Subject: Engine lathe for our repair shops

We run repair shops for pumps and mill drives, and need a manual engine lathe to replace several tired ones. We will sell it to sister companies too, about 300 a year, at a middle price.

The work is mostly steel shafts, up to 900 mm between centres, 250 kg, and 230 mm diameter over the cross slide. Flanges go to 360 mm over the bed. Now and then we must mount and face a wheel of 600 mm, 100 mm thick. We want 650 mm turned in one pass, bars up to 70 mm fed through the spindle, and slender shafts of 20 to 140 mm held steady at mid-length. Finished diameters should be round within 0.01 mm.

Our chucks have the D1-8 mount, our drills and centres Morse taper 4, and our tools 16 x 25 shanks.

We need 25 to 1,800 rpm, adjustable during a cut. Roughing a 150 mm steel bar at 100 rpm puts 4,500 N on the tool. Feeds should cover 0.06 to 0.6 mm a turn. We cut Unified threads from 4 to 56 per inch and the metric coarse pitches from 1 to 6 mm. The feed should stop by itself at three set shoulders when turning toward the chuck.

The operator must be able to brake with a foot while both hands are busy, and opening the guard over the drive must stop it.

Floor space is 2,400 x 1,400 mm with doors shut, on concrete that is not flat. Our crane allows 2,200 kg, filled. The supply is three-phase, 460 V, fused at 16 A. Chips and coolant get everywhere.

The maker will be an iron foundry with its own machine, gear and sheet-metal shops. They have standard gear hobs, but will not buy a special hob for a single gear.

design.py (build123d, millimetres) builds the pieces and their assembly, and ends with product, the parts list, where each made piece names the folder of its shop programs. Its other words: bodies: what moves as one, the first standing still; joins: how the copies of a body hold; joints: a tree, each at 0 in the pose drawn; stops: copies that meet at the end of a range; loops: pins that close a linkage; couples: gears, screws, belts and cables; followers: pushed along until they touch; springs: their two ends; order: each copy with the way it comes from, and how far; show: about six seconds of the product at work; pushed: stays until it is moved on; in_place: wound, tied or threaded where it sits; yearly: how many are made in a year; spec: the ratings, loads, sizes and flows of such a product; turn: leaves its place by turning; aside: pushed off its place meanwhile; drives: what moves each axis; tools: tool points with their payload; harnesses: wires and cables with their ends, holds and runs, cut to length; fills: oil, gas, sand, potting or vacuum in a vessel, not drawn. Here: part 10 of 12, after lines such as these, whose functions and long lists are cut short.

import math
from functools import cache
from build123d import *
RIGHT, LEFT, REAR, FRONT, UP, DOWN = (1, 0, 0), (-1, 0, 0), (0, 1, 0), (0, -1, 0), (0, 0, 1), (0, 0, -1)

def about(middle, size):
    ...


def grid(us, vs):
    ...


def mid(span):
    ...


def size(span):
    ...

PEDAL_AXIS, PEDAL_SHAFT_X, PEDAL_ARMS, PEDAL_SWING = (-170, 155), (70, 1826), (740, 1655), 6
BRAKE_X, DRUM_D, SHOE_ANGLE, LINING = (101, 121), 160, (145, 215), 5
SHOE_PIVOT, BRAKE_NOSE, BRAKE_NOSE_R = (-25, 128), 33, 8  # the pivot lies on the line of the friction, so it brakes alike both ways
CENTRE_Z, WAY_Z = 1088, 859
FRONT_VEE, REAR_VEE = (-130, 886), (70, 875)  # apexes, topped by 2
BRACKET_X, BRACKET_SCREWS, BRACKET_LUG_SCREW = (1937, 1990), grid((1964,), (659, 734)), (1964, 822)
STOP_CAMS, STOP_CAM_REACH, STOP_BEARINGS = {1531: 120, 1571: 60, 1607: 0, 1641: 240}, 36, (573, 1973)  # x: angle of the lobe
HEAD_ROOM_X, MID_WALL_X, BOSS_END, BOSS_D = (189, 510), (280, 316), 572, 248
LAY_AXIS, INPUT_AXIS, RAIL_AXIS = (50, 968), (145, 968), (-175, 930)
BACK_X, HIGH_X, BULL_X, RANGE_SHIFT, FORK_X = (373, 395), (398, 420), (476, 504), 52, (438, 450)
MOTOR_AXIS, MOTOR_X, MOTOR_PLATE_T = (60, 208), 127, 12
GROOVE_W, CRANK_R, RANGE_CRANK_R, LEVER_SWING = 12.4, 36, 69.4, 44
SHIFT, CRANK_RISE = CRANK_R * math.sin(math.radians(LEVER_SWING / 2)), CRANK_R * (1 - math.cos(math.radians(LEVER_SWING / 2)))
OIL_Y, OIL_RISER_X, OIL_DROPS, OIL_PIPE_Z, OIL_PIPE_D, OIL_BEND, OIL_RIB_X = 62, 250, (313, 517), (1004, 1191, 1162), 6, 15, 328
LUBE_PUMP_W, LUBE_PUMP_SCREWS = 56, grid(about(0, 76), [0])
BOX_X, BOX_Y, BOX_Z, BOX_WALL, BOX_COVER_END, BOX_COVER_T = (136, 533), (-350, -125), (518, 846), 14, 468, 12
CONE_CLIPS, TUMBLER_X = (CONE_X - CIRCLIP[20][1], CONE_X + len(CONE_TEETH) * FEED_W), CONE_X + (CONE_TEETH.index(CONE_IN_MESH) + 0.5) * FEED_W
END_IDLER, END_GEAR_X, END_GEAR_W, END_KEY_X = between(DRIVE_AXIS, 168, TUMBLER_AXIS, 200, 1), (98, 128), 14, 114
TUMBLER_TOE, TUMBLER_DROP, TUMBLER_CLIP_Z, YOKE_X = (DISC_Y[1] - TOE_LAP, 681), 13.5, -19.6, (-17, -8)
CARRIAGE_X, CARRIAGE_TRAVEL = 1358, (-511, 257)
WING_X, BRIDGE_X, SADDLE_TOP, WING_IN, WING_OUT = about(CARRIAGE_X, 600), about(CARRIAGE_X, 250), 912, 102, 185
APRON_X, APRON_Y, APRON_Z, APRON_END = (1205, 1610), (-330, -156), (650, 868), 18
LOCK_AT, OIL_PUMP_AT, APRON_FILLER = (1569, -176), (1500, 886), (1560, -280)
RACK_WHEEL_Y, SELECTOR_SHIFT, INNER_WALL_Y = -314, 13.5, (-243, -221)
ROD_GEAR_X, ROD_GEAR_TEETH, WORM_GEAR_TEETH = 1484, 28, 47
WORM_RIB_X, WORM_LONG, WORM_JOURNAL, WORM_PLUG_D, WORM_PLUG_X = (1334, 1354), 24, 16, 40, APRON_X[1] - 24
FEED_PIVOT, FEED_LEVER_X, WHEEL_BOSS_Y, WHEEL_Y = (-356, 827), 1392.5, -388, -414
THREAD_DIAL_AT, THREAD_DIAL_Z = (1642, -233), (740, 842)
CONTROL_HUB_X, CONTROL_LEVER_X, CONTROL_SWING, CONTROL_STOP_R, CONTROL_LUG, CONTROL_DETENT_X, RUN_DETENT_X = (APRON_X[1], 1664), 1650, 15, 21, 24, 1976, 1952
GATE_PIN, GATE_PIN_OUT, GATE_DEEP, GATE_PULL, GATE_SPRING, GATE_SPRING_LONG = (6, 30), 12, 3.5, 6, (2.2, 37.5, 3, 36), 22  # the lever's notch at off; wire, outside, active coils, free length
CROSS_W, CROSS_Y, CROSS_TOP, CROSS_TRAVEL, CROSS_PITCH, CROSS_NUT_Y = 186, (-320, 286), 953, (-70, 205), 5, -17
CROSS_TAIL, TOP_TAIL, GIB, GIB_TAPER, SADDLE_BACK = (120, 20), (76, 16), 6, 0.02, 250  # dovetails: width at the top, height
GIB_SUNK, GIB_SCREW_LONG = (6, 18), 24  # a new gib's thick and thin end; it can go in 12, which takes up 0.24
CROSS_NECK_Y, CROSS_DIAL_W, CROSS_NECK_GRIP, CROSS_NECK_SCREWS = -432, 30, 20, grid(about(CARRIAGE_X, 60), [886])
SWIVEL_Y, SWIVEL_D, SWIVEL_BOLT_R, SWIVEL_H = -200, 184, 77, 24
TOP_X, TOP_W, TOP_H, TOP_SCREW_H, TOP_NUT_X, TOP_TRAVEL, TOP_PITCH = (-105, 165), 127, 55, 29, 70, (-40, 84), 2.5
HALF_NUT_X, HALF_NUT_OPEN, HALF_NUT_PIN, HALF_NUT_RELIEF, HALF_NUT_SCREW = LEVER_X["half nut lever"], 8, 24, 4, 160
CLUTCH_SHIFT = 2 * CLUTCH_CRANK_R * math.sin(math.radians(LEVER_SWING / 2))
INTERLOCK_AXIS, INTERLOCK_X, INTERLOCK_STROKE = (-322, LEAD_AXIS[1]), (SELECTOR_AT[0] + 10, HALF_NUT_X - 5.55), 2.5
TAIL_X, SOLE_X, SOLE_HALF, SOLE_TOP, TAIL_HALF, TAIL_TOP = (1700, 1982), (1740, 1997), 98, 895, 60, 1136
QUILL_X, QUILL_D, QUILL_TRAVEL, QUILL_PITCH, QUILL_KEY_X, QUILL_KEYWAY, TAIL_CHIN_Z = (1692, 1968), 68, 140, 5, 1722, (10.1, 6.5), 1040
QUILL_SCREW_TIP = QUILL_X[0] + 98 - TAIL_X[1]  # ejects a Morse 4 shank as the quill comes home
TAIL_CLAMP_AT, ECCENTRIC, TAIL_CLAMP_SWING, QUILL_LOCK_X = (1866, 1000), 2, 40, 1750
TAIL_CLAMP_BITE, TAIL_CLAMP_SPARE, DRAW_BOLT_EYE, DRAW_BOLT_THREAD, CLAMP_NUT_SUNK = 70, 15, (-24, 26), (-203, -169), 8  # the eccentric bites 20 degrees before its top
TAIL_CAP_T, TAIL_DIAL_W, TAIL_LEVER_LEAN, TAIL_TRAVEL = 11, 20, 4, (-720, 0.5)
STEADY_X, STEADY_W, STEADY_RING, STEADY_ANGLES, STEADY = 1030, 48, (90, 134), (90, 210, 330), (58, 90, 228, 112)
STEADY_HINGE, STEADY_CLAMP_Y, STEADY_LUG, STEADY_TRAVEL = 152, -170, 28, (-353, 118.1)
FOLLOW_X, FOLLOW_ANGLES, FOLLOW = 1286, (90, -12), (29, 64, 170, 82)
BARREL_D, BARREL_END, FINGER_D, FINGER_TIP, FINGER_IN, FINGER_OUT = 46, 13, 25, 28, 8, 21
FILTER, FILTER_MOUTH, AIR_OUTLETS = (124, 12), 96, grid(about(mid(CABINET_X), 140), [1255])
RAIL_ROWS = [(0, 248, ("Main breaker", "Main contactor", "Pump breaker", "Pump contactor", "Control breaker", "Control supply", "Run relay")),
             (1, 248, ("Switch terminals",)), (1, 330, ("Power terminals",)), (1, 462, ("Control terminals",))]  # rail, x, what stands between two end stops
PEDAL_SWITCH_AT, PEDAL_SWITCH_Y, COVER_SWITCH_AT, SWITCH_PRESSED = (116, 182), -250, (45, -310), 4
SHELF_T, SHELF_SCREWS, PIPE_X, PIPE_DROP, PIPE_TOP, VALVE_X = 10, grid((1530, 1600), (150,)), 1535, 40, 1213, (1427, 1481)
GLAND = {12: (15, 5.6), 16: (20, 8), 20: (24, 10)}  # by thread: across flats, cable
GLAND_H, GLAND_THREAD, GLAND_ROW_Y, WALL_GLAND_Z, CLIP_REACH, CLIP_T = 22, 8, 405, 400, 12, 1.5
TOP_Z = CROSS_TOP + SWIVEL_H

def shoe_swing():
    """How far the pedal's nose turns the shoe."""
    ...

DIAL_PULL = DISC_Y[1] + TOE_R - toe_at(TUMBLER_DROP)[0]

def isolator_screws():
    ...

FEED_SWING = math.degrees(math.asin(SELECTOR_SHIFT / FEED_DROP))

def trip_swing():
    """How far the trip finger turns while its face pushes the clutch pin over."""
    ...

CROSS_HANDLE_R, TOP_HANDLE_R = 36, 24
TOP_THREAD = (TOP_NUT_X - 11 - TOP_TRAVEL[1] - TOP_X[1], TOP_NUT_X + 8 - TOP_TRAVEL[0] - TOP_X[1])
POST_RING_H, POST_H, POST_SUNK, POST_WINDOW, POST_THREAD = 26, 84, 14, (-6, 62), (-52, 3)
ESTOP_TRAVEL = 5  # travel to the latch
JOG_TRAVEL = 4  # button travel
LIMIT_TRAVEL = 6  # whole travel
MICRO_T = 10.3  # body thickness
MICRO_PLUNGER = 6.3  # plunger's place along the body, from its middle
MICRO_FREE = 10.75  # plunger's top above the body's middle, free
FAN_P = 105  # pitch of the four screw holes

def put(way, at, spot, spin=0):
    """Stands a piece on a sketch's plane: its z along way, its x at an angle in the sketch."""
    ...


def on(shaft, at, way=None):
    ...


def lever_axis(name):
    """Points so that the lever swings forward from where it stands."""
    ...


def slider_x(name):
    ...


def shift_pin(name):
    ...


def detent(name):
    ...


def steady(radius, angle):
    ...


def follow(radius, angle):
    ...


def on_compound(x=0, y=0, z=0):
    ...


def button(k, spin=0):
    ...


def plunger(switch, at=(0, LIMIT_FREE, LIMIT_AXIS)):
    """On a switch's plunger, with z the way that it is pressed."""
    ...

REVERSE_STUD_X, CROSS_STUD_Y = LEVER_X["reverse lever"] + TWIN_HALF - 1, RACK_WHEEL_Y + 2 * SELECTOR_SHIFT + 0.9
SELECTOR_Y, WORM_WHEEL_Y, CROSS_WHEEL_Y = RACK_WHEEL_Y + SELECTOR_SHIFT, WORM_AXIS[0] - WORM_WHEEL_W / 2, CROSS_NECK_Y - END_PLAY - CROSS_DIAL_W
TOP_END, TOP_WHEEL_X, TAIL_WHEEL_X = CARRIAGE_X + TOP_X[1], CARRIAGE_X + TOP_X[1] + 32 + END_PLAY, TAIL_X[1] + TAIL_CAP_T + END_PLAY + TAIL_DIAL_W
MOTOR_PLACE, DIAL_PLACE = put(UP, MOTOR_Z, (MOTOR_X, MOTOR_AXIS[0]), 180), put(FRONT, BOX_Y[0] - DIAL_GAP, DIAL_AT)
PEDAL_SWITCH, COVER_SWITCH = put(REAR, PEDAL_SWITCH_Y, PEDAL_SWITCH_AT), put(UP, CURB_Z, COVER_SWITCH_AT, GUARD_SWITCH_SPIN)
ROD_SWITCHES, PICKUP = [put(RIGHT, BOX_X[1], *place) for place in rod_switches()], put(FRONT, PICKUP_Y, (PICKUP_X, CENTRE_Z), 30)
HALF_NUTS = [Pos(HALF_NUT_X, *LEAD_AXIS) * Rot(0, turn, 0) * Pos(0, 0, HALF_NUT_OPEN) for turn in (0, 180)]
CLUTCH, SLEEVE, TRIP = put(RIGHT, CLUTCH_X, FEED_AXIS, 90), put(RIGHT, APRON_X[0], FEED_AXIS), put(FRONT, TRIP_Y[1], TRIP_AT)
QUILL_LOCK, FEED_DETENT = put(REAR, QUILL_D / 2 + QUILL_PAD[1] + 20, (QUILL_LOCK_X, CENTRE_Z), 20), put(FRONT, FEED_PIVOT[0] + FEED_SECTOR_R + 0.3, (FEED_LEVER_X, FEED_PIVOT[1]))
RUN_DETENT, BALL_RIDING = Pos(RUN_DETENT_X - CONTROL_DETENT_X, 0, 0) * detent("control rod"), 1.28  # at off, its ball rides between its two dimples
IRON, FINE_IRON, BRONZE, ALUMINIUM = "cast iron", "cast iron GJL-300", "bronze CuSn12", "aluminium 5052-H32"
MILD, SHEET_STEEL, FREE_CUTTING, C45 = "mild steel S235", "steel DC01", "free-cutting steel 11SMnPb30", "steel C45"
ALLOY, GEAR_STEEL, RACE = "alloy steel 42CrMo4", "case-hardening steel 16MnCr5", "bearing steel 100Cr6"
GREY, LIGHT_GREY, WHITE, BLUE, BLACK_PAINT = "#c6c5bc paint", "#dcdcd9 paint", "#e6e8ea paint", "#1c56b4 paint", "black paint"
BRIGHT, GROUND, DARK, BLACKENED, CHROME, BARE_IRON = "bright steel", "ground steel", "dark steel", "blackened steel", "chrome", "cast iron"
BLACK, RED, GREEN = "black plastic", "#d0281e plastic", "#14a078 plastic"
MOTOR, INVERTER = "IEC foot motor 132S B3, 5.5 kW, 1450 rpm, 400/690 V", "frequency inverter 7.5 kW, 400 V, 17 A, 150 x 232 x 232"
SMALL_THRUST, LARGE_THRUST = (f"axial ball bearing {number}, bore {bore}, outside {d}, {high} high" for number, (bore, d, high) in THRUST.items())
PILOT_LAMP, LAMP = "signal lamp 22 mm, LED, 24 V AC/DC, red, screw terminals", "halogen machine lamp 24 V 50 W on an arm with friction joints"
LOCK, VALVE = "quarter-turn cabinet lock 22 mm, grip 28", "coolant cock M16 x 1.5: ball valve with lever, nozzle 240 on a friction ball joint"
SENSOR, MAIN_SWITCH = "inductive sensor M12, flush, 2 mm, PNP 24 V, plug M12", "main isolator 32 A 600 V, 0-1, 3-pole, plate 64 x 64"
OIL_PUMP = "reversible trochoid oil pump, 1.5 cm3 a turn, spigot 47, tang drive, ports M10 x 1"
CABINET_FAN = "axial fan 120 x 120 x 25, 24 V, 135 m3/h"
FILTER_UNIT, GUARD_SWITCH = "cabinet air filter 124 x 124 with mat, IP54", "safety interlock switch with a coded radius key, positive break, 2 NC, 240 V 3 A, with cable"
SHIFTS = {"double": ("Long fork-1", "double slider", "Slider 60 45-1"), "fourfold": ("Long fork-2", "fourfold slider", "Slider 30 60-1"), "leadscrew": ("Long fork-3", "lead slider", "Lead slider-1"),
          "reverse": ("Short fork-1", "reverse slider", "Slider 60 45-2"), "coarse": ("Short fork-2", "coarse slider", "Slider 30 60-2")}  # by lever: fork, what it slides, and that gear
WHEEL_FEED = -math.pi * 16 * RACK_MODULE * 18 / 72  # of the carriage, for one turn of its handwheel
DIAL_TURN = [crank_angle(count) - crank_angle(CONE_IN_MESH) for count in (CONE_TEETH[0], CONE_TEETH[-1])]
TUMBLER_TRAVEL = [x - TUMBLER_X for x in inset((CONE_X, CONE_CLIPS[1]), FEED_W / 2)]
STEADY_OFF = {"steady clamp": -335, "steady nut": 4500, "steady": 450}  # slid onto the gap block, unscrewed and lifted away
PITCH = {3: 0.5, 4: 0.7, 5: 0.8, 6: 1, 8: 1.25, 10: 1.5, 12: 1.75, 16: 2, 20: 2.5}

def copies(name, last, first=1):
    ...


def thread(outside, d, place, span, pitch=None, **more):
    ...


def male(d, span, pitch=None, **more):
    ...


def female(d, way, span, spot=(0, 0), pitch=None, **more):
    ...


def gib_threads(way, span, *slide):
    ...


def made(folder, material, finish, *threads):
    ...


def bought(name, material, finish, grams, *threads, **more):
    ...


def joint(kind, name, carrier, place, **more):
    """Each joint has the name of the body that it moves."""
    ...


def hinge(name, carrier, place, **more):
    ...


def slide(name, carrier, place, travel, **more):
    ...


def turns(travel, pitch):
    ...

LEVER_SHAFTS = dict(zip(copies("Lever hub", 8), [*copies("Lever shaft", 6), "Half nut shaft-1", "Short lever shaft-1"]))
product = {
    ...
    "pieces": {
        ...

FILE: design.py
        "Cross gib": made("cross_gib", IRON, GROUND),
        "Gib screw": made("gib_screw", FREE_CUTTING, BLACKENED, male(6, (-GIB_SCREW_LONG, -1.5))),
        "Thrust bearing race": bought(SMALL_THRUST, RACE, GROUND, 15),
        "Thrust bearing washer": bought(SMALL_THRUST, RACE, GROUND, 9),
        "Cross bracket": made("cross_bracket", IRON, GREY),
        "Cross dial": made("cross_dial", FREE_CUTTING, CHROME),
        "Cross wheel": made("cross_wheel", FREE_CUTTING, CHROME, female(8, UP, (14, 28), (CROSS_HANDLE_R, 0))),
        "Swivel": made("swivel", FINE_IRON, GREY),
        "Compound nut": made("compound_nut", BRONZE, "bronze", female(14, RIGHT, (-12, 12), pitch=TOP_PITCH)),
        "Compound": made("compound", FINE_IRON, BRIGHT, *gib_threads(RIGHT, TOP_X[::-1], 0, 0, TOP_TAIL)),
        "Compound gib": made("compound_gib", IRON, GROUND),
        "Compound screw": made("compound_screw", C45, GROUND, male(14, TOP_THREAD, TOP_PITCH)),
        "Compound bracket": made("compound_bracket", FREE_CUTTING, CHROME),
        "Compound dial": made("compound_dial", FREE_CUTTING, CHROME),
        "Key 4x4x16": bought("round-ended key 4 x 4 x 16 to DIN 6885", C45, BRIGHT, 1.9),
        "Compound wheel": made("compound_wheel", FREE_CUTTING, CHROME, *[female(8, UP, (6, 20), (x, 0)) for x in (-TOP_HANDLE_R, TOP_HANDLE_R)]),
        "Small handle": made("small_handle", FREE_CUTTING, CHROME, male(8, (-12, -2))),
        "Post nut": made("post_nut", C45, BLACKENED, female(20, UP, (-9, 12))),
        "Post ring": made("post_ring", C45, BLACKENED),
        "Toolpost": made("toolpost", C45, BLACKENED, male(20, (-POST_RING_H - 22, -POST_RING_H)), female(12, UP, (62, POST_H))),
        "Post screw": made("post_screw", C45, BLACKENED, male(12, POST_THREAD)),
        "Tommy bar": made("tommy_bar", C45, BLACKENED),
        "Follow rest": made("follow_rest", IRON, GREY),
        "Follow screw": made("follow_screw", FREE_CUTTING, BRIGHT, male(10, (FOLLOW[0] + FINGER_TIP + 2 + FINGER_OUT - FOLLOW[2], -16.3))),
        "Follow finger": made("follow_finger", BRONZE, "bronze", female(10, UP, (FINGER_TIP, FOLLOW[2] - 15 - FINGER_OUT - FOLLOW[0]))),
        "Finger knob": made("finger_knob", FREE_CUTTING, BLACKENED),
        "Thumb screw": bought("ball thumb screw M8 x 26", "mild steel", BLACK, 25, male(8, (0, 26))),
        "Bolt M10x45": {"bought": "ISO4017 M10x45"},
        "Clamp plate": made("clamp_plate", C45, BLACKENED),
        "Self locking nut": bought("self-locking nut M16 to DIN 985", C45, "zinc steel", 34, female(16, UP, (0, 16))),
        "Steady base": made("steady_base", IRON, GREY, female(12, REAR, (-STEADY_LUG, 0), (STEADY_CLAMP_Y, 0))),
        "Steady screw": made("steady_screw", FREE_CUTTING, BRIGHT, male(10, (STEADY[0] + FINGER_TIP + 2 + FINGER_OUT - STEADY[2], -16.3))),
        "Steady finger": made("steady_finger", BRONZE, "bronze", female(10, UP, (FINGER_TIP, STEADY[2] - 15 - FINGER_OUT - STEADY[0]))),
        "Steady top": made("steady_top", IRON, GREY),
        "Clamp knob": made("clamp_knob", FREE_CUTTING, BLACKENED, male(12, (-42, -18))),
        "Tailstock": made("tailstock", FINE_IRON, GREY),
        "Draw bolt": made("draw_bolt", ALLOY, BLACKENED, male(16, DRAW_BOLT_THREAD)),
        "Clamp eccentric": made("clamp_eccentric", ALLOY, CHROME, female(16, REAR, (-24, -4), (0, 17))),
        "Clamp lever": made("clamp_lever", FREE_CUTTING, CHROME, male(16, (0, 20))),
        "Tailstock sole": made("tailstock_sole", FINE_IRON, GREY),
        "Set over screw": {"bought": "ISO4026 M16x40"},
        "Quill": made("quill", ALLOY, GROUND),

        "Quill nut": made("quill_nut", BRONZE, "bronze", female(20, UP, (0, 45), pitch=QUILL_PITCH, left=True)),
        "Quill key": made("quill_key", C45, BLACKENED),
        "Quill pad": made("quill_pad", "brass C360", "brass"),
        "Quill screw": made("quill_screw", C45, GROUND, male(20, (QUILL_SCREW_TIP, -21), QUILL_PITCH, left=True)),
        "Tailstock cap": made("tailstock_cap", FREE_CUTTING, CHROME),
        "Cap screw M5x16": {"bought": "ISO4762 M5x16"},
        "Quill dial": made("quill_dial", FREE_CUTTING, CHROME),
        "Quill lock": bought("clamping lever M12 x 20", "mild steel", CHROME, 105, male(12, (-20, 0))),
        "Cabinet": made("cabinet", SHEET_STEEL, GREY),
        "Cabinet end": made("cabinet_end", SHEET_STEEL, GREY),
        "Door frame": made("door_frame", SHEET_STEEL, GREY),
        "Door collar": made("door_collar", SHEET_STEEL, GREY),
        "Door seal": made("door_seal", "foam", "black rubber"),
        "Filter grille": bought(FILTER_UNIT, "abs", "light grey plastic", 75, *[female(4, UP, (0, FILTER[1] - 2), s) for s in grid(about(0, FAN_P), about(0, FAN_P))]),
        "Fascia": made("fascia", ALUMINIUM, WHITE),
        "Display window": made("display_window", "acrylic", "#3a1416 plastic"),
        "Panel spacer": bought("spacer sleeve 20 x 11 x 20", "mild steel", "zinc steel", 34),
        "Mounting plate": made("mounting_plate", SHEET_STEEL, "zinc steel"),
        "Inverter housing": bought(INVERTER, "aluminium", "dark grey plastic", 3600),
        "Braking resistor": bought("braking resistor 100 Ohm, 300 W, aluminium case", "aluminium", "aluminium", 330),
        "Rail": bought("mounting rail 35 x 7.5, 320 long", "mild steel", "zinc steel", 120),
        "End stop": bought("end clamp for a 35 rail, 8 wide", "pa6", "light grey plastic", 10),
        "Main breaker": bought("miniature breaker 3-pole C16 480 V", "pa6", "light grey plastic", 330),
        "Main contactor": bought("power contactor 3-pole 25 A 600 V, 1 NO, coil 24 V DC", "pa6", "light grey plastic", 480),
        "Pump breaker": bought("motor protection switch 3-pole 0.25 to 0.4 A 600 V", "pa6", "light grey plastic", 260),
        "Pump contactor": bought("power contactor 3-pole 9 A 600 V, 1 NO, coil 24 V DC", "pa6", "light grey plastic", 220),
        "Control breaker": bought("miniature breaker 2-pole C2 480 V", "pa6", "light grey plastic", 220),
        "Control supply": bought("two-phase supply 460 V to 24 V DC, 5 A, 120 W", "pa6", "light grey plastic", 600),
        "Power terminals": bought("row of 13 rail terminals 4 mm2 32 A, 4 of them earthed by the rail", "pa6", "light grey plastic", 120),
        "Control terminals": bought("row of 14 rail terminals 2.5 mm2 24 A", "pa6", "light grey plastic", 105),
        "Isolator body": bought(MAIN_SWITCH, "pa6", BLACK, 172, *[female(4, UP, (-14, -2), s, 0.7) for s in isolator_screws()]),
        "Isolator plate": bought(MAIN_SWITCH, "abs", "yellow plastic", 20),
        "Isolator knob": bought(MAIN_SWITCH, "pa6", RED, 16),
        "Splash guard": made("splash_guard", SHEET_STEEL, LIGHT_GREY),
        "Guard left end": made("guard_left_end", SHEET_STEEL, LIGHT_GREY),
        "Guard right end": made("guard_right_end", SHEET_STEEL, LIGHT_GREY),
        "Cabinet door": made("cabinet_door", SHEET_STEEL, GREY),
        "Door hinge pin": bought("weld-on flag hinge 80, left", "mild steel", GREY, 95),
        "Door hinge socket": bought("weld-on flag hinge 80, left", "mild steel", GREY, 70),
        "Lock barrel": bought(LOCK, "zinc", CHROME, 45, male(22, (-18, 0), 1.5)),
        "Lock tongue": bought(LOCK, "mild steel", "zinc steel", 45),
        "Latch pillar": made("latch_pillar", FREE_CUTTING, BLACKENED, male(12, (-15, -2.7)), female(12, UP, (105, 155))),
        "End cover": made("end_cover", SHEET_STEEL, GREY),
        "End cover plate": made("end_cover_plate", SHEET_STEEL, GREY),
        "Cover hinge pin": bought("flag hinge 80, right", "mild steel", GREY, 95),
        "Cover hinge socket": bought("flag hinge 80, right", "mild steel", GREY, 70),
        "Chart plate": made("chart_plate", ALUMINIUM, BLUE),
        "Warning plate": made("warning_plate", ALUMINIUM, WHITE),
        "Motor cover": made("motor_cover", SHEET_STEEL, GREY),
        "Pump cover": made("pump_cover", SHEET_STEEL, GREY),
        "Name plate": made("name_plate", ALUMINIUM, BLUE),
        "Serial plate": made("serial_plate", ALUMINIUM, BLUE),
        "Brow plate": made("brow_plate", ALUMINIUM, BLUE),
        "Lamp shelf": made("lamp_shelf", MILD, GREY),
        "Pipe socket": made("pipe_socket", MILD, GREY),
        "Coolant pipe": made("coolant_pipe", MILD, CHROME, thread(True, 16, put(RIGHT, VALVE_X[1] - PIPE_X, (0, PIPE_TOP - SADDLE_TOP)), (-10, 2), 1.5),
                             male(16, (-PIPE_DROP, 12 - PIPE_DROP), 1.5)),
        "Coolant valve": bought(VALVE, "brass", CHROME, 170, female(16, UP, (size(VALVE_X) - 10, size(VALVE_X)), pitch=1.5)),
        "Valve lever": bought(VALVE, "mild steel", "#3c5458 plastic", 25),
        "Nozzle": bought(VALVE, "mild steel", CHROME, 140),
        "Lamp foot": bought(LAMP, "aluminium", BLACK_PAINT, 290),
        "Lamp turret": bought(LAMP, "aluminium", BLACK_PAINT, 60),
        "Lamp lower arm": bought(LAMP, "aluminium", CHROME, 200),
        "Lamp upper arm": bought(LAMP, "aluminium", CHROME, 200),
        "Lamp head": bought(LAMP, "aluminium", CHROME, 500),
        "Lamp frame": bought(LAMP, "pa6", BLACK, 110),
        "Lamp glass": bought(LAMP, "glass", "clear", 90),
        "Switch bracket": made("switch_bracket", MILD, "zinc steel"),
        "Drain strainer": made("drain_strainer", "stainless steel 304", BRIGHT),
        "Bonded seal M12": bought("bonded seal M12, 12.7 x 18 x 1.5, steel with an NBR lip", "mild steel", "zinc steel", 1.2),
        "Bonded seal M16": bought("bonded seal M16, 16.7 x 24 x 1.5, steel with an NBR lip", "mild steel", "zinc steel", 2.3),
        "Dowel": {"bought": "ISO2338 10x28"},
        "Lid gasket": made("lid_gasket", "rubber NBR", "black rubber"),
        "Filler plug": bought("vented filler plug M20 x 1.5", "mild steel", "zinc steel", 45, male(20, (-11, 0), 1.5)),
        "Oil pump": bought(OIL_PUMP, IRON, BARE_IRON, 1100, female(10, FRONT, (18, LUBE_PUMP_W / 2), (OIL_Y - LAY_AXIS[0], MID_WALL_X[0] - OIL_RISER_X), 1),
                           female(10, REAR, (18, LUBE_PUMP_W / 2), (0, MID_WALL_X[0] - OIL_RISER_X), 1)),
        "Oil pump shaft": bought(OIL_PUMP, C45, GROUND, 38),
        "Cap screw M6x20": {"bought": "ISO4762 M6x20"},
        "Pipe union": bought("compression union M10 x 1 for tube 6", "brass", "brass", 20, male(10, (-8, 0), 1)),
        "Oil strainer": bought("suction strainer M10 x 1, 36 across, 150 micron", "mild steel", "zinc steel", 60, male(10, (-8, 0), 1)),
        "Oil pipe": made("oil_pipe", "copper", "copper"),
        "Feed shaft cover": made("feed_shaft_cover", MILD, BLACKENED),
        "Drive shaft seal": bought("lip seal DIN 3760, 20 x 35 x 7", "rubber NBR", "black rubber", 8),
        "Cabinet floor": made("cabinet_floor", SHEET_STEEL, GREY),
        "Fan frame": bought(CABINET_FAN, "pbt, glass-filled", BLACK, 101.7),
        "Fan rotor": bought(CABINET_FAN, "pbt, glass-filled, on a steel ring magnet", "dark grey plastic", 70),
        "Fan leads": bought(CABINET_FAN, "copper wire in pvc", "red and black plastic", 0.18),
        "Run relay": bought("rail relay 2 NO, 6 A, coil 24 V DC with diode", "pa6", "light grey plastic", 70),
        "Switch terminals": bought("row of 9 rail terminals 2.5 mm2 24 A", "pa6", "light grey plastic", 70),
        "Duct": bought("slotted wiring duct 30 x 60, 300 long", "PVC", "grey plastic", 70),
        "Duct lid": bought("lid for wiring duct 30, 300 long", "PVC", "grey plastic", 20),
        "Standoff": {"bought": "STANDOFF M3x12"},
        "Display board": made("display_board", "FR4", "green"),
        "Board screw": {"bought": "ISO7380 M3x6"},
        "Hub ring": {"bought": "ORING 12x2", "material": "rubber NBR"},
        "Idler bush": bought("oil-soaked bronze bush 16 x 20 x 10", "bronze", "bronze", 8),
        "End idler bush": bought("oil-soaked bronze bush 25 x 30 x 30", "bronze", "bronze", 45),
        "Belt shield": made("belt_shield", MILD, GREY),
        **{f"Gland M{d}": bought(f"brass cable gland M{d} x 1.5, IP68", "brass", "nickel", 2 * d, male(d, (-GLAND_THREAD, 0), 1.5)) for d in GLAND},
        **{f"Gland nut M{d}": bought(f"gland locknut M{d} x 1.5", "brass", "nickel", d / 4, female(d, UP, (0, 3.5), pitch=1.5)) for d in GLAND},
        "Small clip": bought("rubber-lined P-clip for cable 5.6", "mild steel", "zinc steel", 5),
        "Large clip": bought("rubber-lined P-clip for cable 8", "mild steel", "zinc steel", 6),
        "Small grommet": bought("cable grommet 14, bore 8", "rubber NBR", "black rubber", 3),
        "Earth stud": bought("flanged earthing weld stud M6 x 12 with a pilot", "mild steel", "copper", 6, male(6, (3, 15))),
        "Nut M6": {"bought": "ISO4032 M6"},
    },
    # What is only moved with a key or spanner stands in the body that it is set in: camlock cams, post screw, thumb screws, gibs, set-over, quadrant, thread dial.
    "bodies": {
        "frame": ["Base-1"],
        "motor": ["Motor shaft-1", "Motor pulley-1", "Set screw M8x10-9"],
        "brake shoe": ["Brake shoe-1", "Brake lining-1"],
        "pedal": ["Brake arm-1", *copies("Pedal arm", 2), "Tread-1", "Pedal shaft-1", *copies("Pin 8x50", 3)],
        "pedal switch": ["Limit plunger-1"],
        "feed rod": [
            "Twin gear 60 30-1", "Gear 45-1", "Feed output shaft-1", "Key 6x6x56-1", "Key 6x6x20-1", *copies("Bearing 6004 inner", 2), *copies("Set screw M6x6", 2), "Feed coupling-1",
            "Cross pin-2", "Feed rod-1", *copies("Circlip 20", 8, 7), *copies("Detent", 12, 11), *copies("Detent ball", 12, 11),
        ],
        "lead slider": ["Lead slider-1"],
        "leadscrew": ["Key 6x6x56-2", "Bearing 6004 inner-3", "Bearing 6004 inner-4", "Lead output shaft-1", "Leadscrew-1", "Shear pin-1", *copies("Circlip 20", 10, 9),
                      *copies("Lead thrust washer", 2), "Self locking nut-3"],
        "double slider": ["Slider 60 45-1"],
        "fourfold slider": ["Slider 30 60-1"],
        "sliding shaft": ["Key 6x6x56-3", "Key 6x6x56-4", "Bearing 6004 inner-5", "Sliding shaft-1", "Circlip 20-11"],
        "cone shaft": [
            "Key 6x6x56-5", "Bearing 6004 inner-6", "Bearing 6004 inner-7", "Set screw M6x6-3", "Twin gear 30 45-1", "Cone gear 56-1", "Cone gear 52-1", "Cone gear 48-1", "Cone gear 46-1",
            "Cone gear 44-1", "Cone gear 40-1", "Cone gear 38-1", "Cone gear 36-1", "Cone gear 32-1", "Cone shaft-1", "Key 6x6x100-1", *copies("Circlip 20", 2), *copies("Circlip 20", 13, 12),
        ],
        "tumbler shaft": [
            "Key 6x6x20-3", "Bearing 6004 inner-8", "Bearing 6004 inner-9", "Set screw M6x6-7", "Tumbler shaft-1", "Key 6x6x100-2", "Tumbler spring-1", "Spring washer-1", "End gear 80-1",
            *copies("Circlip 20", 15, 14),
        ],
        "tumbler": ["Tumbler yoke-1", "Idler stud-1", "Lock pin-1"],
        "tumbler idler": ["Idler-1", "Idler bush-1"],
        "tumbler pinion": ["Tumbler pinion-1", "Circlip 32-1"],
        "speed knob": ["Speed knob-1"],
        "stop button": ["Estop head-1"],
        "jog button": ["Jog button-1"],
        "pump switch": ["Switch handle-1"],
        "double lever": ["Hub ring-4", "Set screw M6x16-12", "Shift crank-1", "Shift pin-1", "Lever hub-1", "Lever shaft-1", "Lever stem-1", "Lever knob-1", "Detent-1", "Set screw M8x10-14"],
        "double lever ball": ["Detent ball-1"],
        "fourfold lever": ["Hub ring-5", "Set screw M6x16-13", "Shift crank-2", "Shift pin-2", "Lever hub-2", "Lever shaft-2", "Lever stem-2", "Lever knob-2", "Detent-2", "Set screw M8x10-15"],
        "fourfold lever ball": ["Detent ball-2"],
        "leadscrew lever": ["Hub ring-6", "Set screw M6x16-14", "Shift crank-3", "Shift pin-3", "Lever hub-3", "Lever shaft-3", "Lever stem-3", "Lever knob-3", "Detent-3", "Set screw M8x10-16"],
        "leadscrew lever ball": ["Detent ball-3"],
        "selector dial": [*copies("Lever stem", 6, 4), *copies("Lever knob", 6, 4), "Selector dial-1", "Dial spring-1", "Selector disc-1", "Cross pin-1", "Pin 8x50-4"],
        "range lever": ["Hub ring-1", "Set screw M6x16-9", "Lever hub-4", "Lever shaft-4", "Lever knob-7", "Detent-4", "Set screw M8x10-11", "Range crank-1", "Pin 12x45-1", "Long stem-1"],
        "range lever ball": ["Detent ball-4"],
        "reverse lever": ["Hub ring-2", "Set screw M6x16-10", "Shift crank-4", "Lever hub-5", "Lever shaft-5", "Lever knob-8", "Detent-5", "Set screw M8x10-12", "Shift pin-4", "Short stem-1"],
        "reverse lever ball": ["Detent ball-5"],
        "drive shaft": [
            *copies("Circlip 20", 4, 3), "Twin gear 60 30-2", "Key 6x6x56-6", "Key 6x6x20-2", "Bearing 6004 inner-10", "Bearing 6004 inner-11", "Set screw M6x6-4", "Set screw M6x6-6", "Drive shaft-1", "End gear 48-1",
        ],
        "reverse shaft": ["Key 6x6x56-7", "Key 6x6x56-8", "Bearing 6004 inner-12", "Bearing 6004 inner-13", "Reverse shaft-1", *copies("Circlip 20", 6, 5)],
        "reverse slider": ["Slider 60 45-2"],
        "coarse slider": ["Slider 30 60-2"],
        "coarse lever": ["Hub ring-3", "Set screw M6x16-11", "Shift crank-5", "Lever hub-6", "Lever shaft-6", "Lever knob-9", "Detent-6", "Set screw M8x10-13", "Shift pin-5", "Short stem-2"],
        "coarse lever ball": ["Detent ball-6"],
        **{f"{name} fork": [copy] for name, (copy, _, _) in SHIFTS.items()},
        "range fork": ["Range fork-1"],
        "layshaft": [*copies("Bearing 6204 inner", 2), "Layshaft-1", "Key 8x7x160-1", "Oil pump shaft-1"],
        "range cluster": ["Back gear-1", "Key 8x7x50-1", "Range gear-1"],
        "input shaft": [
            "Set screw M8x10-10", "Set screw M6x6-5", "Bearing 6204 inner-3", "Input gear-1", "Input shaft-1", "Key 8x7x28-1", "Bearing 6206 inner-1", "Key 8x7x50-2", "Input pulley-1",
        ],
        "spindle": [
            "Bearing 32020 cone-1", "Bearing 32022 cone-1", "Bull gear-1", "Spindle feed gear-1", "Spindle-1", *copies("Nose cam", 6), *copies("Set screw M6x16", 6), "Key 12x8x70-1",
            "Bearing 6020 inner-1", "Pulse nut-1", "Pulse nut-2", *copies("Set screw M8x10", 2),
        ],
        "reverse idler": ["Idler-2", "Idler bush-2"],
        "end idler": ["End idler-1", "Metric idler-1", "End idler bush-1", *copies("Cap screw M6x25", 16, 14)],
        "carriage": [
            "Idler stud-3", "Drain plug-3", *copies("Stop pin", 8, 7), "Index pin-2", "Gate spring-1", "Saddle-1", *copies("Keeper", 4), *copies("Cap screw M6x20", 13, 6), *copies("Vee wiper", 2), *copies("Flat wiper", 2),
            *copies("Button screw M4x12", 8), "Lock block-1", "Way pump-1", "Apron-1", "Apron plate-1", "Shift pin-8", "Level window-1",
            "Thread dial body-1", *copies("Cap screw M6x25", 18, 17), *copies("Cap screw M8x35", 10, 7), *copies("Large plug", 4, 2), *copies("Thrust bearing race", 2), "Cross bracket-1",
            *copies("Cap screw M8x35", 5, 4), "Follow rest-1", *copies("Thumb screw", 2), *copies("Bolt M10x45", 4, 3), "Lamp shelf-1", "Pipe socket-1", "Thumb screw-6", *copies("Bolt M10x25", 6, 5),
            "Lamp foot-1", *copies("Cap screw M5x16", 10, 7), *copies("Oiler", 5, 3), *copies("Dowel", 6, 5), "Worm plug-1", *copies("Thrust bearing race", 5, 4), "Sleeve seal-1", "Input seal-2", "Detent-14",
        ],
        "carriage lock": ["Carriage lock-1"],
        "lower half nut": ["Half nut-1", "Shift pin-6"],
        "upper half nut": ["Half nut-2", "Shift pin-7"],
        "half nut lever": ["Set screw M6x16-15", "Lever hub-7", "Half nut shaft-1", "Lever stem-7", "Lever knob-10", "Detent-7", "Set screw M8x10-17", "Half nut cam-1"],
        "half nut lever ball": ["Detent ball-7"],
        "clutch lever": ["Hub ring-7", "Set screw M6x16-16", "Clutch crank-1", "Clutch pin-1", "Lever stem-8", "Lever knob-11", "Detent-8", "Set screw M8x10-18", "Lever hub-8", "Short lever shaft-1"],
        "clutch lever ball": ["Detent ball-8"],
        "worm": ["Gear 47-1", "Key 8x7x28-3", "Set screw M6x6-8", "Worm-1", *copies("Thrust bearing washer", 5, 4)],
        "feed sleeve": ["Feed sleeve-1", "Key 8x7x28-5", "Circlip 32-2"],
        "rod gear": ["Rod gear-1"],
        "feed clutch": ["Feed clutch-1", "Key 8x7x28-2"],
        "trip lever": ["Trip lever-1", "Trip shaft-1", "Trip finger-1", "Washer M6-5", "Cover screw-27", "Hub ring-12"],
        "interlock": ["Interlock bar-1"],
        "worm wheel": ["Circlip 32-3", "Worm wheel-1"],
        "rack pinion": ["Key 6x6x20-4", "Set screw M6x6-9", "Gear 72-1", "Rack pinion-1"],
        "feed selector": ["Set screw M6x6-10", "Gear 60-1", "Selector shaft-1", "Key 6x6x70-1"],
        "cross idler": ["Idler-3", "Idler bush-3"],
        "carriage wheel": ["Handwheel shaft-1", "Hub ring-8", "Key 5x5x20-1", "Handwheel-1", "Nut M12-1", "Wheel handle-1"],
        **{f"{name} dial": [f"{name.title()} dial-1"] for name in ("carriage", "cross", "compound", "quill")},
        "feed lever": ["Lever knob-12", "Short stem-3", "Feed lever-1"],
        "feed lever ball": ["Detent ball-14"],
        "control hub": ["Gate cup-1", "Circlip 32-4", "Key 8x7x28-4", "Control hub-1", "Control lever-1", "Nut M12-5", "Control knob-1"],
        "thread dial": ["Thread dial gear-1", "Thread dial-1"],
        "reverse switch": ["Rod switch plunger-1"],
        "forward switch": ["Rod switch plunger-2"],
        "control rod": ["Switch cam-1", "Control rod-1", "Set screw M6x16-7"],
        "control rod ball": ["Detent ball-9"],
        "run ball": ["Detent ball-13"],
        "stop rod": ["Stop rod-1", *copies("Stop cam", 4), *copies("Set screw M8x10", 8, 3), *copies("Stop knob", 2)],
        "stop rod ball": ["Detent ball-10"],
        "cross slide": ["Cross nut-1", "Cross slide-1", "Cross gib-1", *copies("Gib screw", 2), *copies("Cap screw M8x25", 2), "Set screw M6x16-8", *copies("Oiler", 9, 6)],
        "cross screw": ["Key 5x5x20-2", "Nut M12-2", "Wheel handle-2", "Cross screw-1", *copies("Thrust bearing washer", 2), "Hub ring-9", "Cross wheel-1"],
        "swivel": [*copies("Cap screw M8x25", 4, 3), "Swivel-1", "Compound nut-1", *copies("Swivel nut", 2)],
        "compound": [
            "Gib screw-3", "Gib screw-4", "Compound-1", "Compound gib-1", "Compound bracket-1", *copies("Cap screw M6x16", 18, 17), "Cap screw M8x35-6", "Post nut-1", "Post ring-1",
            "Toolpost-1", "Post screw-1", "Tommy bar-1",
        ],
        "compound screw": ["Compound screw-1", "Hub ring-10", "Key 4x4x16-1", "Compound wheel-1", "Nut M12-3", *copies("Small handle", 2)],
        "follow screw 1": ["Set screw M6x6-11", "Follow screw-1", "Finger knob-1"],
        "follow finger 1": ["Follow finger-1"],
        "follow screw 2": ["Set screw M6x6-12", "Follow screw-2", "Finger knob-2"],
        "follow finger 2": ["Follow finger-2"],
        "steady clamp": ["Clamp plate-1", "Stud M16-5", "Self locking nut-1", "Nut M16-16"],
        "steady": ["Thumb screw-3", "Thumb screw-4", "Steady base-1", "Pin 12x45-2"],
        "steady screw 2": ["Set screw M6x6-13", "Finger knob-3", "Steady screw-1"],
        "steady finger 2": ["Steady finger-1"],
        "steady screw 3": ["Set screw M6x6-14", "Finger knob-4", "Steady screw-2"],
        "steady finger 3": ["Steady finger-2"],
        "steady top": ["Thumb screw-5", "Steady top-1"],
        "steady screw 1": ["Set screw M6x6-15", "Finger knob-5", "Steady screw-3"],
        "steady finger 1": ["Steady finger-3"],
        "steady knob": ["Clamp knob-1"],
        "steady nut": ["Nut M16-15"],
        "tailstock": [
            "Stop pin-9", "Thrust bearing race-3", "Clamp plate-2", "Self locking nut-2", "Tailstock-1", "Draw bolt-1", "Tailstock sole-1", *copies("Set over screw", 4), "Tailstock cap-1",
            "Quill key-1", *copies("Cap screw M5x16", 2), "Quill pad-1", *copies("Cap screw M5x16", 6, 3), "Oiler-10", *copies("Tail wiper", 2), *copies("Flat wiper", 4, 3), *copies("Button screw M4x12", 38, 31),
        ],
        "tailstock clamp": ["Clamp eccentric-1", "Clamp lever-1"],
        "quill": ["Quill-1", "Quill nut-1"],
        "quill screw": ["Key 5x5x20-3", "Handwheel-2", "Nut M12-4", "Wheel handle-3", "Thrust bearing washer-3", "Quill screw-1", "Hub ring-11"],
        "quill lock": ["Quill lock-1"],
        "main switch": ["Isolator knob-1"],
        "fan": ["Fan rotor-1"],
        "cabinet door": ["Cabinet door-1", *copies("Door hinge socket", 2), "Lock barrel-1", "Panel nut-6", "Earth stud-3", "Washer M6-3", "Nut M6-5", "Door seal-1",
                         *copies("Filter grille", 3, 2), *copies("Plate screw", 40, 33)],
        "door lock": ["Lock tongue-1"],
        "end cover": ["End cover-1", "End cover plate-1", *copies("Cover hinge socket", 2), "Chart plate-1", "Warning plate-1", "Guard key-1", *copies("Plate screw", 42, 41)],
        "cover knob": ["Clamp knob-2"],
        "coolant pipe": ["Coolant pipe-1", "Hose tail-1", "Coolant valve-1"],
        "coolant valve": ["Valve lever-1"],
        "nozzle": ["Nozzle-1"],
        "lamp turret": ["Lamp turret-1"],
        "lamp shoulder": ["Lamp lower arm-1"],
        "lamp elbow": ["Lamp upper arm-1"],
        "lamp wrist": ["Lamp head-1", "Lamp frame-1", "Lamp glass-1"],
    },
    # Set screws, idler studs, handles and stems go in with thread locker. Gaskets, plugs, bearing plates and the input cap go on with sealant.
    "joins": [
        ["Brake lining-1", "Brake shoe-1", "glue"], ["Index plate-1", "Gearbox cover-1", "glue"], ["Lever plate-1", "Gearbox-1", "glue"], ["Headstock plate-1", "Headstock-1", "glue"],
        ["Apron plate-1", "Apron-1", "glue"], ["Level window-1", "Apron-1", "glue"], ["Fascia-1", "Cabinet-1", "glue"], ["Display window-1", "Cabinet-1", "glue"],
        ["Chart plate-1", "End cover-1", "glue"], ["Warning plate-1", "End cover-1", "glue"], ["Door seal-1", "Cabinet door-1", "glue"],
        *[["Door frame-1", other, "weld"] for other in ("Cabinet-1", "Cabinet floor-1", "Cabinet end-1", *copies("Door collar", 2))],
        ["Pedal arm-1", "Tread-1", "weld"], ["Pedal arm-2", "Tread-1", "weld"], ["Hood-1", "Hood end-1", "weld"], ["Cabinet floor-1", "Cabinet-1", "weld"],
        ["Cabinet end-1", "Cabinet-1", "weld"], ["Guard left end-1", "Splash guard-1", "weld"], ["Guard right end-1", "Splash guard-1", "weld"], ["Door hinge pin-1", "Cabinet-1", "weld"],
        ["Door hinge pin-2", "Cabinet-1", "weld"], ["Door hinge socket-1", "Cabinet door-1", "weld"], ["Door hinge socket-2", "Cabinet door-1", "weld"],
        ["End cover plate-1", "End cover-1", "weld"], ["Cover hinge socket-1", "End cover-1", "weld"], ["Cover hinge socket-2", "End cover-1", "weld"],
        ["Pipe socket-1", "Lamp shelf-1", "weld"], *[[shaft, hub, "press"] for hub, shaft in LEVER_SHAFTS.items()],
        ["Pin 8x50-1", "Pedal shaft-1", "press"], ["Pin 8x50-2", "Pedal shaft-1", "press"], ["Pin 8x50-3", "Pedal shaft-1", "press"], ["Grommet-1", "Base-1", "press"],
        ["Bearing 6004 outer-1", "Gearbox-1", "press"], ["Bearing 6004 outer-2", "Gearbox-1", "press"], ["Bearing 6004 inner-1", "Feed output shaft-1", "press"],
        ["Bearing 6004 inner-2", "Feed output shaft-1", "press"], ["Bearing 6004 outer-3", "Gearbox-1", "press"], ["Bearing 6004 outer-4", "Gearbox-1", "press"],
        ["Bearing 6004 inner-3", "Lead output shaft-1", "press"], ["Bearing 6004 inner-4", "Lead output shaft-1", "press"], ["Bearing 6004 outer-5", "Gearbox-1", "press"],
        ["Bearing 6004 inner-5", "Sliding shaft-1", "press"], ["Bearing 6004 outer-6", "Gearbox-1", "press"], ["Bearing 6004 outer-7", "Gearbox-1", "press"],
        ["Bearing 6004 inner-6", "Cone shaft-1", "press"], ["Bearing 6004 inner-7", "Cone shaft-1", "press"], ["Bearing 6004 outer-8", "Gearbox-1", "press"],
        ["Bearing 6004 outer-9", "Gearbox-1", "press"], ["Bearing 6004 inner-8", "Tumbler shaft-1", "press"], ["Bearing 6004 inner-9", "Tumbler shaft-1", "press"],
        ["Stop pin-1", "Gearbox cover-1", "press"], ["Shift pin-1", "Shift crank-1", "press"], ["Stop pin-2", "Gearbox cover-1", "press"], ["Shift pin-2", "Shift crank-2", "press"],
        ["Stop pin-3", "Gearbox cover-1", "press"], ["Shift pin-3", "Shift crank-3", "press"], ["Index pin-1", "Gearbox cover-1", "press"], ["Cross pin-1", "Selector disc-1", "press"],
        ["Pin 8x50-4", "Selector disc-1", "press"], ["Stop pin-4", "Headstock-1", "press"], ["Pin 12x45-1", "Range crank-1", "press"], ["Stop pin-5", "Headstock-1", "press"],
        ["Shift pin-4", "Shift crank-4", "press"], ["Bearing 6004 outer-10", "Headstock-1", "press"], ["Bearing 6004 outer-11", "Headstock-1", "press"],
        ["Bearing 6004 inner-10", "Drive shaft-1", "press"], ["Bearing 6004 inner-11", "Drive shaft-1", "press"], ["Bearing 6004 outer-12", "Headstock-1", "press"],
        ["Bearing 6004 outer-13", "Headstock-1", "press"], ["Bearing 6004 inner-12", "Reverse shaft-1", "press"], ["Bearing 6004 inner-13", "Reverse shaft-1", "press"],
        ["Stop pin-6", "Headstock-1", "press"], ["Shift pin-5", "Shift crank-5", "press"], ["Fork rail-1", "Headstock-1", "press"], ["Dowel-4", "Headstock-1", "press"], ["Bearing 6204 outer-1", "Headstock-1", "press"],
        ["Range gear-1", "Back gear-1", "press"], ["Bearing 6204 outer-2", "Headstock-1", "press"], ["Bearing 6204 inner-1", "Layshaft-1", "press"],
        ["Bearing 6204 inner-2", "Layshaft-1", "press"], ["Bore cap-1", "Headstock-1", "press"], ["Bearing 6204 outer-3", "Headstock-1", "press"],
        ["Bearing 6206 outer-1", "Headstock-1", "press"], ["Bearing 6204 inner-3", "Input shaft-1", "press"], ["Bearing 6206 inner-1", "Input shaft-1", "press"],
        ["Input seal-1", "Input cap-1", "press"], ["Bearing 32020 cup-1", "Headstock-1", "press"], ["Bearing 32020 cone-1", "Spindle-1", "press"],
        ["Bearing 32022 cup-1", "Headstock-1", "press"], ["Bearing 32022 cone-1", "Spindle-1", "press"], ["Bearing 6020 outer-1", "Headstock-1", "press"],
        ["Bearing 6020 inner-1", "Spindle-1", "press"], ["Shift pin-6", "Half nut-1", "press"], ["Shift pin-7", "Half nut-2", "press"], ["Stop pin-7", "Apron-1", "press"],
        ["Stop pin-8", "Apron-1", "press"], ["Shift pin-8", "Apron-1", "press"], ["Index pin-2", "Apron-1", "press"],
        ["Cross pin-2", "Feed output shaft-1", "press"], ["Shear pin-1", "Lead output shaft-1", "press"], ["Oiler-1", "End bracket-1", "press"], ["Oiler-11", "End bracket-1", "press"],
        ["Oiler-2", "End bracket-1", "press"], ["Compound nut-1", "Swivel-1", "press"], ["Tommy bar-1", "Post screw-1", "press"], ["Pin 12x45-2", "Steady base-1", "press"],
        ["Stop pin-9", "Tailstock-1", "press"], ["Quill nut-1", "Quill-1", "press"],
        *[[copy, "Apron-1", "press"] for copy in ("Sleeve seal-1", "Input seal-2", "Oiler-3", "Dowel-5", "Dowel-6")], *[[oiler, "Saddle-1", "press"] for oiler in copies("Oiler", 5, 4)],
        *[[oiler, "Cross slide-1", "press"] for oiler in copies("Oiler", 9, 6)], ["Oiler-10", "Tailstock-1", "press"], ["Clutch pin-1", "Clutch crank-1", "press"],
        ["Key 8x7x28-2", "Feed clutch-1", "press"], ["Key 8x7x28-4", "Control hub-1", "press"], ["Key 8x7x28-5", "Feed sleeve-1", "press"], ["Trip shaft-1", "Trip lever-1", "press"],
        ["Dial seal-1", "Gearbox cover-1", "press"], ["Drive shaft seal-2", "Left bearing plate-1", "press"], *[[seal, "Right bearing plate-1", "press"] for seal in copies("Drive shaft seal", 4, 3)],
        *[[dowel, "Bed-1", "press"] for dowel in copies("Dowel", 3) + copies("Dowel", 10, 9)], *[[dowel, "Gap block-1", "press"] for dowel in copies("Dowel", 8, 7)],
        *[[f"Idler bush-{k}", f"Idler-{k}", "press"] for k in (1, 2, 3)],
        ["End idler bush-1", "End idler-1", "press"], ["End idler bush-1", "Metric idler-1", "press"],
        ["Brake stud-1", "Brake anchor-1", "press"], ["Thread dial gear-1", "Thread dial-1", "press"], ["Bore cap-2", "End bracket-1", "press"], ["Drive shaft seal-1", "Feed shaft cover-1", "press"], ["Small grommet-1", "Gearbox-1", "press"],
        *[[standoff, "Cabinet-1", "press"] for standoff in copies("Standoff", 4)], ["Pipe union-1", "Oil pipe-1", "crimp"], *[[f"Duct lid-{k}", f"Duct-{k}", "snap"] for k in (1, 2)],
        ["Earth stud-1", "Cabinet-1", "weld"], ["Earth stud-2", "Cabinet floor-1", "weld"], ["Earth stud-3", "Cabinet door-1", "weld"],
        ["Tool mat-1", "Headstock lid-1", "rests"], ["Drain strainer-1", "Base-1", "rests"],
        *[[f"End stop-{2 * k + n}", f"Rail-{rail + 1}", "clamp"] for k, (rail, _, _) in enumerate(RAIL_ROWS) for n in (1, 2)],
    ],
    "joints": [
        hinge("pedal", "frame", on("pedal", mid(PEDAL_ARMS)), range=(0, PEDAL_SWING)),
        hinge("brake shoe", "frame", put(LEFT, mid(BRAKE_X), SHOE_PIVOT), range=(0, shoe_swing())),
        slide("pedal switch", "frame", plunger(PEDAL_SWITCH), (-SWITCH_PRESSED, LIMIT_TRAVEL - SWITCH_PRESSED)),
        hinge("motor", "frame", on("motor", MOTOR_X)),
        hinge("speed knob", "frame", button(0), range=(-150, 150), holds_by=["Speed pot-1", "Speed knob-1"]),
        slide("stop button", "frame", button(1), (-ESTOP_TRAVEL, 0)),
        slide("jog button", "frame", button(2), (-JOG_TRAVEL, 0)),
        hinge("pump switch", "frame", button(4), range=(-90, 0), holds_by=["Switch head-1", "Switch handle-1"]),
        hinge("double lever", "frame", lever_axis("double lever"), range=(0, LEVER_SWING), holds_by=["Detent ball-1", "Gearbox cover-1"]),
        slide("double lever ball", "double lever", detent("double lever"), (-1.5, 0)),
        hinge("fourfold lever", "frame", lever_axis("fourfold lever"), range=(0, LEVER_SWING), holds_by=["Detent ball-2", "Gearbox cover-1"]),
        slide("fourfold lever ball", "fourfold lever", detent("fourfold lever"), (-1.5, 0)),
        hinge("leadscrew lever", "frame", lever_axis("leadscrew lever"), range=(0, LEVER_SWING), holds_by=["Detent ball-3", "Gearbox cover-1"]),
        slide("leadscrew lever ball", "leadscrew lever", detent("leadscrew lever"), (-1.5, 0)),
        joint("turn-slide", "selector dial", "frame", DIAL_PLACE, range={"slide": (0, DIAL_PULL), "turn": DIAL_TURN}, after={"selector dial.slide": DIAL_PULL}, holds_by=["Index pin-1", "Selector dial-1"]),
        hinge("range lever", "frame", lever_axis("range lever"), range=(0, LEVER_SWING), holds_by=["Detent ball-4", "Headstock-1"]),
        slide("range lever ball", "range lever", detent("range lever"), (-1.5, 0)),
        hinge("reverse lever", "frame", lever_axis("reverse lever"), range=(0, LEVER_SWING), holds_by=["Detent ball-5", "Headstock-1"]),
        slide("reverse lever ball", "reverse lever", detent("reverse lever"), (-1.5, 0)),
        hinge("coarse lever", "frame", lever_axis("coarse lever"), range=(0, LEVER_SWING), holds_by=["Detent ball-6", "Headstock-1"]),
        slide("coarse lever ball", "coarse lever", detent("coarse lever"), (-1.5, 0)),
        *[hinge(f"{name} fork", f"{name} lever", shift_pin(f"{name} lever") * Pos(0, 0, 12)) for name in SHIFTS],
        hinge("spindle", "frame", on("spindle", BOSS_END)),
        hinge("layshaft", "frame", on("layshaft", mid(FORK_X))),
        hinge("input shaft", "frame", on("input shaft", HIGH_X[0])),
        hinge("reverse shaft", "frame", on("reverse shaft", MID_WALL_X[0])),
        hinge("reverse idler", "frame", on("reverse idler", REVERSE_STUD_X - 5)),
        hinge("drive shaft", "frame", on("drive shaft", MID_WALL_X[0])),
        hinge("end idler", "frame", on("end idler", mid(END_GEAR_X))),
        hinge("tumbler shaft", "frame", on("tumbler shaft", mid(BOX_X))),
        hinge("cone shaft", "frame", on("cone shaft", mid(BOX_X))),
        hinge("sliding shaft", "frame", on("sliding shaft", mid(BOX_X))),
        hinge("feed rod", "frame", on("feed rod", BOX_X[1])),
        hinge("leadscrew", "frame", on("leadscrew", BOX_X[1])),
        joint("turn-slide", "tumbler", "frame", on("tumbler shaft", TUMBLER_X), range={"slide": TUMBLER_TRAVEL, "turn": (-6, TUMBLER_DROP + 1)}),
        hinge("tumbler idler", "tumbler", on("tumbler idler", TUMBLER_X)),
        slide("tumbler pinion", "tumbler shaft", on("tumbler shaft", TUMBLER_X), TUMBLER_TRAVEL),
        slide("range fork", "frame", put(RIGHT, mid(FORK_X), RAIL_AXIS), (-RANGE_SHIFT, 0)),
        slide("range cluster", "layshaft", on("layshaft", mid(FORK_X)), (-RANGE_SHIFT, 0)),
        slide("reverse slider", "reverse shaft", on("reverse shaft", slider_x("reverse lever")), (0, 2 * SHIFT)),
        slide("coarse slider", "reverse shaft", on("reverse shaft", slider_x("coarse lever")), (0, 2 * SHIFT)),
        slide("double slider", "sliding shaft", on("sliding shaft", slider_x("double lever")), (-2 * SHIFT, 0)),
        slide("fourfold slider", "sliding shaft", on("sliding shaft", slider_x("fourfold lever")), (0, 2 * SHIFT)),
        slide("lead slider", "leadscrew", on("leadscrew", slider_x("leadscrew lever")), (-2 * SHIFT, 0)),
        slide("carriage", "frame", put(RIGHT, CARRIAGE_X, FRONT_VEE), CARRIAGE_TRAVEL),
        joint("screw", "carriage lock", "carriage", put(UP, SADDLE_TOP, LOCK_AT), range=(0, 30), pitch=1.75),
        hinge("half nut lever", "carriage", lever_axis("half nut lever"), range=(0, LEVER_SWING), holds_by=["Detent ball-7", "Apron-1"]),
        slide("half nut lever ball", "half nut lever", detent("half nut lever"), (-1.5, 0)),
        slide("lower half nut", "carriage", HALF_NUTS[1], (-HALF_NUT_OPEN, 0)),
        slide("upper half nut", "carriage", HALF_NUTS[0], (-HALF_NUT_OPEN, 0)),
        hinge("clutch lever", "carriage", lever_axis("clutch lever"), range=(0, LEVER_SWING), holds_by=["Detent ball-8", "Apron-1"]),
        slide("clutch lever ball", "clutch lever", detent("clutch lever"), (-1.5, 0)),
        hinge("rack pinion", "carriage", on("rack pinion", RACK_WHEEL_Y)),
        hinge("carriage wheel", "carriage", on("carriage wheel", WHEEL_BOSS_Y), range=turns(CARRIAGE_TRAVEL, WHEEL_FEED), after={"carriage lock": 30, **STEADY_OFF}),
        hinge("trip lever", "carriage", TRIP, range=(0, trip_swing())),
        slide("interlock", "carriage", put(LEFT, mid(INTERLOCK_X), INTERLOCK_AXIS), (0, INTERLOCK_STROKE)),
        hinge("rod gear", "carriage", on("feed rod", ROD_GEAR_X)),
        hinge("feed sleeve", "carriage", on("feed rod", mid(WORM_RIB_X))),
        slide("feed clutch", "feed sleeve", CLUTCH, (-CLUTCH_SHIFT, 0)),
        hinge("worm", "carriage", on("worm", ROD_GEAR_X)),
        hinge("worm wheel", "carriage", on("worm wheel", mid(INNER_WALL_Y))),
        hinge("feed lever", "carriage", put(RIGHT, FEED_LEVER_X, FEED_PIVOT), range=(-FEED_SWING, FEED_SWING), holds_by=["Detent ball-14", "Feed lever-1"]),
        slide("feed lever ball", "carriage", FEED_DETENT, (-1.5, 0)),
        slide("feed selector", "worm wheel", on("worm wheel", SELECTOR_Y), (-SELECTOR_SHIFT, SELECTOR_SHIFT)),
        hinge("thread dial", "carriage", on("thread dial", mid(THREAD_DIAL_Z))),
        slide("reverse switch", "frame", plunger(ROD_SWITCHES[0], (MICRO_PLUNGER, MICRO_FREE, MICRO_T / 2)), (0, 2.2)),
        slide("forward switch", "frame", plunger(ROD_SWITCHES[1], (MICRO_PLUNGER, MICRO_FREE, MICRO_T / 2)), (0, 2.2)),
        slide("control rod ball", "frame", detent("control rod"), (-1.5, 0)),
        slide("run ball", "frame", RUN_DETENT, (BALL_RIDING - 1.5, BALL_RIDING)),
        hinge("control rod", "frame", on("control rod", mid(BRACKET_X)), range=(-CONTROL_SWING, CONTROL_SWING), holds_by=["Detent ball-9", "Control rod-1"]),
        joint("turn-slide", "control hub", "carriage", on("control rod", APRON_X[1] - CONTROL_LUG / 2), range={"slide": (0, GATE_PULL), "turn": (-CONTROL_SWING, CONTROL_SWING)},
              after={"control hub.slide": GATE_PULL}, holds_by=["Index pin-2", "Control hub-1"]),
        slide("stop rod ball", "frame", detent("stop rod"), (-1.5, 0)),
        hinge("stop rod", "frame", on("stop rod", STOP_BEARINGS[1]), holds_by=["Detent ball-10", "Stop rod-1"]),
        slide("cross slide", "carriage", put(REAR, CROSS_NUT_Y, (CARRIAGE_X, SADDLE_TOP)), CROSS_TRAVEL),
        hinge("cross screw", "carriage", on("cross screw", CROSS_NECK_Y), range=turns(CROSS_TRAVEL, -CROSS_PITCH), after={"compound screw": 80 * 360 / TOP_PITCH}),
        hinge("cross idler", "carriage", on("cross idler", CROSS_STUD_Y + 5)),
        hinge("swivel", "cross slide", on_compound(z=-SWIVEL_H), holds_by=["Swivel-1", "Cross slide-1"]),
        slide("compound", "swivel", put(RIGHT, CARRIAGE_X, (SWIVEL_Y, TOP_Z)), TOP_TRAVEL),
        hinge("compound screw", "compound", on("compound screw", TOP_END), range=turns(TOP_TRAVEL, TOP_PITCH)),
        slide("follow finger 1", "carriage", follow(FOLLOW[3], FOLLOW_ANGLES[0]), (FINGER_IN - FOLLOW[0], FINGER_OUT)),
        hinge("follow screw 1", "carriage", follow(FOLLOW[2], FOLLOW_ANGLES[0]), range=turns((FINGER_IN - FOLLOW[0], FINGER_OUT), -PITCH[10])),

        slide("follow finger 2", "carriage", follow(FOLLOW[3], FOLLOW_ANGLES[1]), (FINGER_IN - FOLLOW[0], FINGER_OUT)),
        hinge("follow screw 2", "carriage", follow(FOLLOW[2], FOLLOW_ANGLES[1]), range=turns((FINGER_IN - FOLLOW[0], FINGER_OUT), -PITCH[10])),
        slide("steady clamp", "frame", put(RIGHT, STEADY_X, REAR_VEE), STEADY_TRAVEL, holds_by=["Clamp plate-1", "Bed-1"]),
        joint("screw", "steady nut", "steady clamp", Pos(STEADY_X, 0, SOLE_TOP), range=(0, STEADY_OFF["steady nut"]), pitch=2, comes_out=True),
        slide("steady", "steady clamp", Pos(STEADY_X, 0, SOLE_TOP), (0, STEADY_OFF["steady"]), after={"steady nut": STEADY_OFF["steady nut"]}, comes_out=True, holds_by="hand"),
        hinge("steady top", "steady", put(LEFT, STEADY_X, (STEADY_HINGE, CENTRE_Z)), range=(0, 90), after={"steady knob": 9000}),
        joint("screw", "steady knob", "steady", put(UP, CENTRE_Z + 22, (STEADY_X, STEADY_CLAMP_Y)), range=(0, 9000), pitch=1.75, comes_out=True),
        slide("steady finger 2", "steady", steady(STEADY[3], STEADY_ANGLES[1]), (FINGER_IN - STEADY[0], FINGER_OUT)),
        hinge("steady screw 2", "steady", steady(STEADY[2], STEADY_ANGLES[1]), range=turns((FINGER_IN - STEADY[0], FINGER_OUT), -PITCH[10])),
        slide("steady finger 3", "steady", steady(STEADY[3], STEADY_ANGLES[2]), (FINGER_IN - STEADY[0], FINGER_OUT)),
        hinge("steady screw 3", "steady", steady(STEADY[2], STEADY_ANGLES[2]), range=turns((FINGER_IN - STEADY[0], FINGER_OUT), -PITCH[10])),
        slide("steady finger 1", "steady top", steady(STEADY[3], STEADY_ANGLES[0]), (FINGER_IN - STEADY[0], FINGER_OUT)),
        hinge("steady screw 1", "steady top", steady(STEADY[2], STEADY_ANGLES[0]), range=turns((FINGER_IN - STEADY[0], FINGER_OUT), -PITCH[10])),
        slide("tailstock", "frame", put(RIGHT, mid(SOLE_X), REAR_VEE), TAIL_TRAVEL, after={"tailstock clamp": TAIL_CLAMP_SWING, "steady clamp": STEADY_TRAVEL[0], "carriage wheel": (TAIL_TRAVEL[0] + CARRIAGE_TRAVEL[1]) * 360 / WHEEL_FEED}, holds_by=["Clamp plate-2", "Bed-1"]),
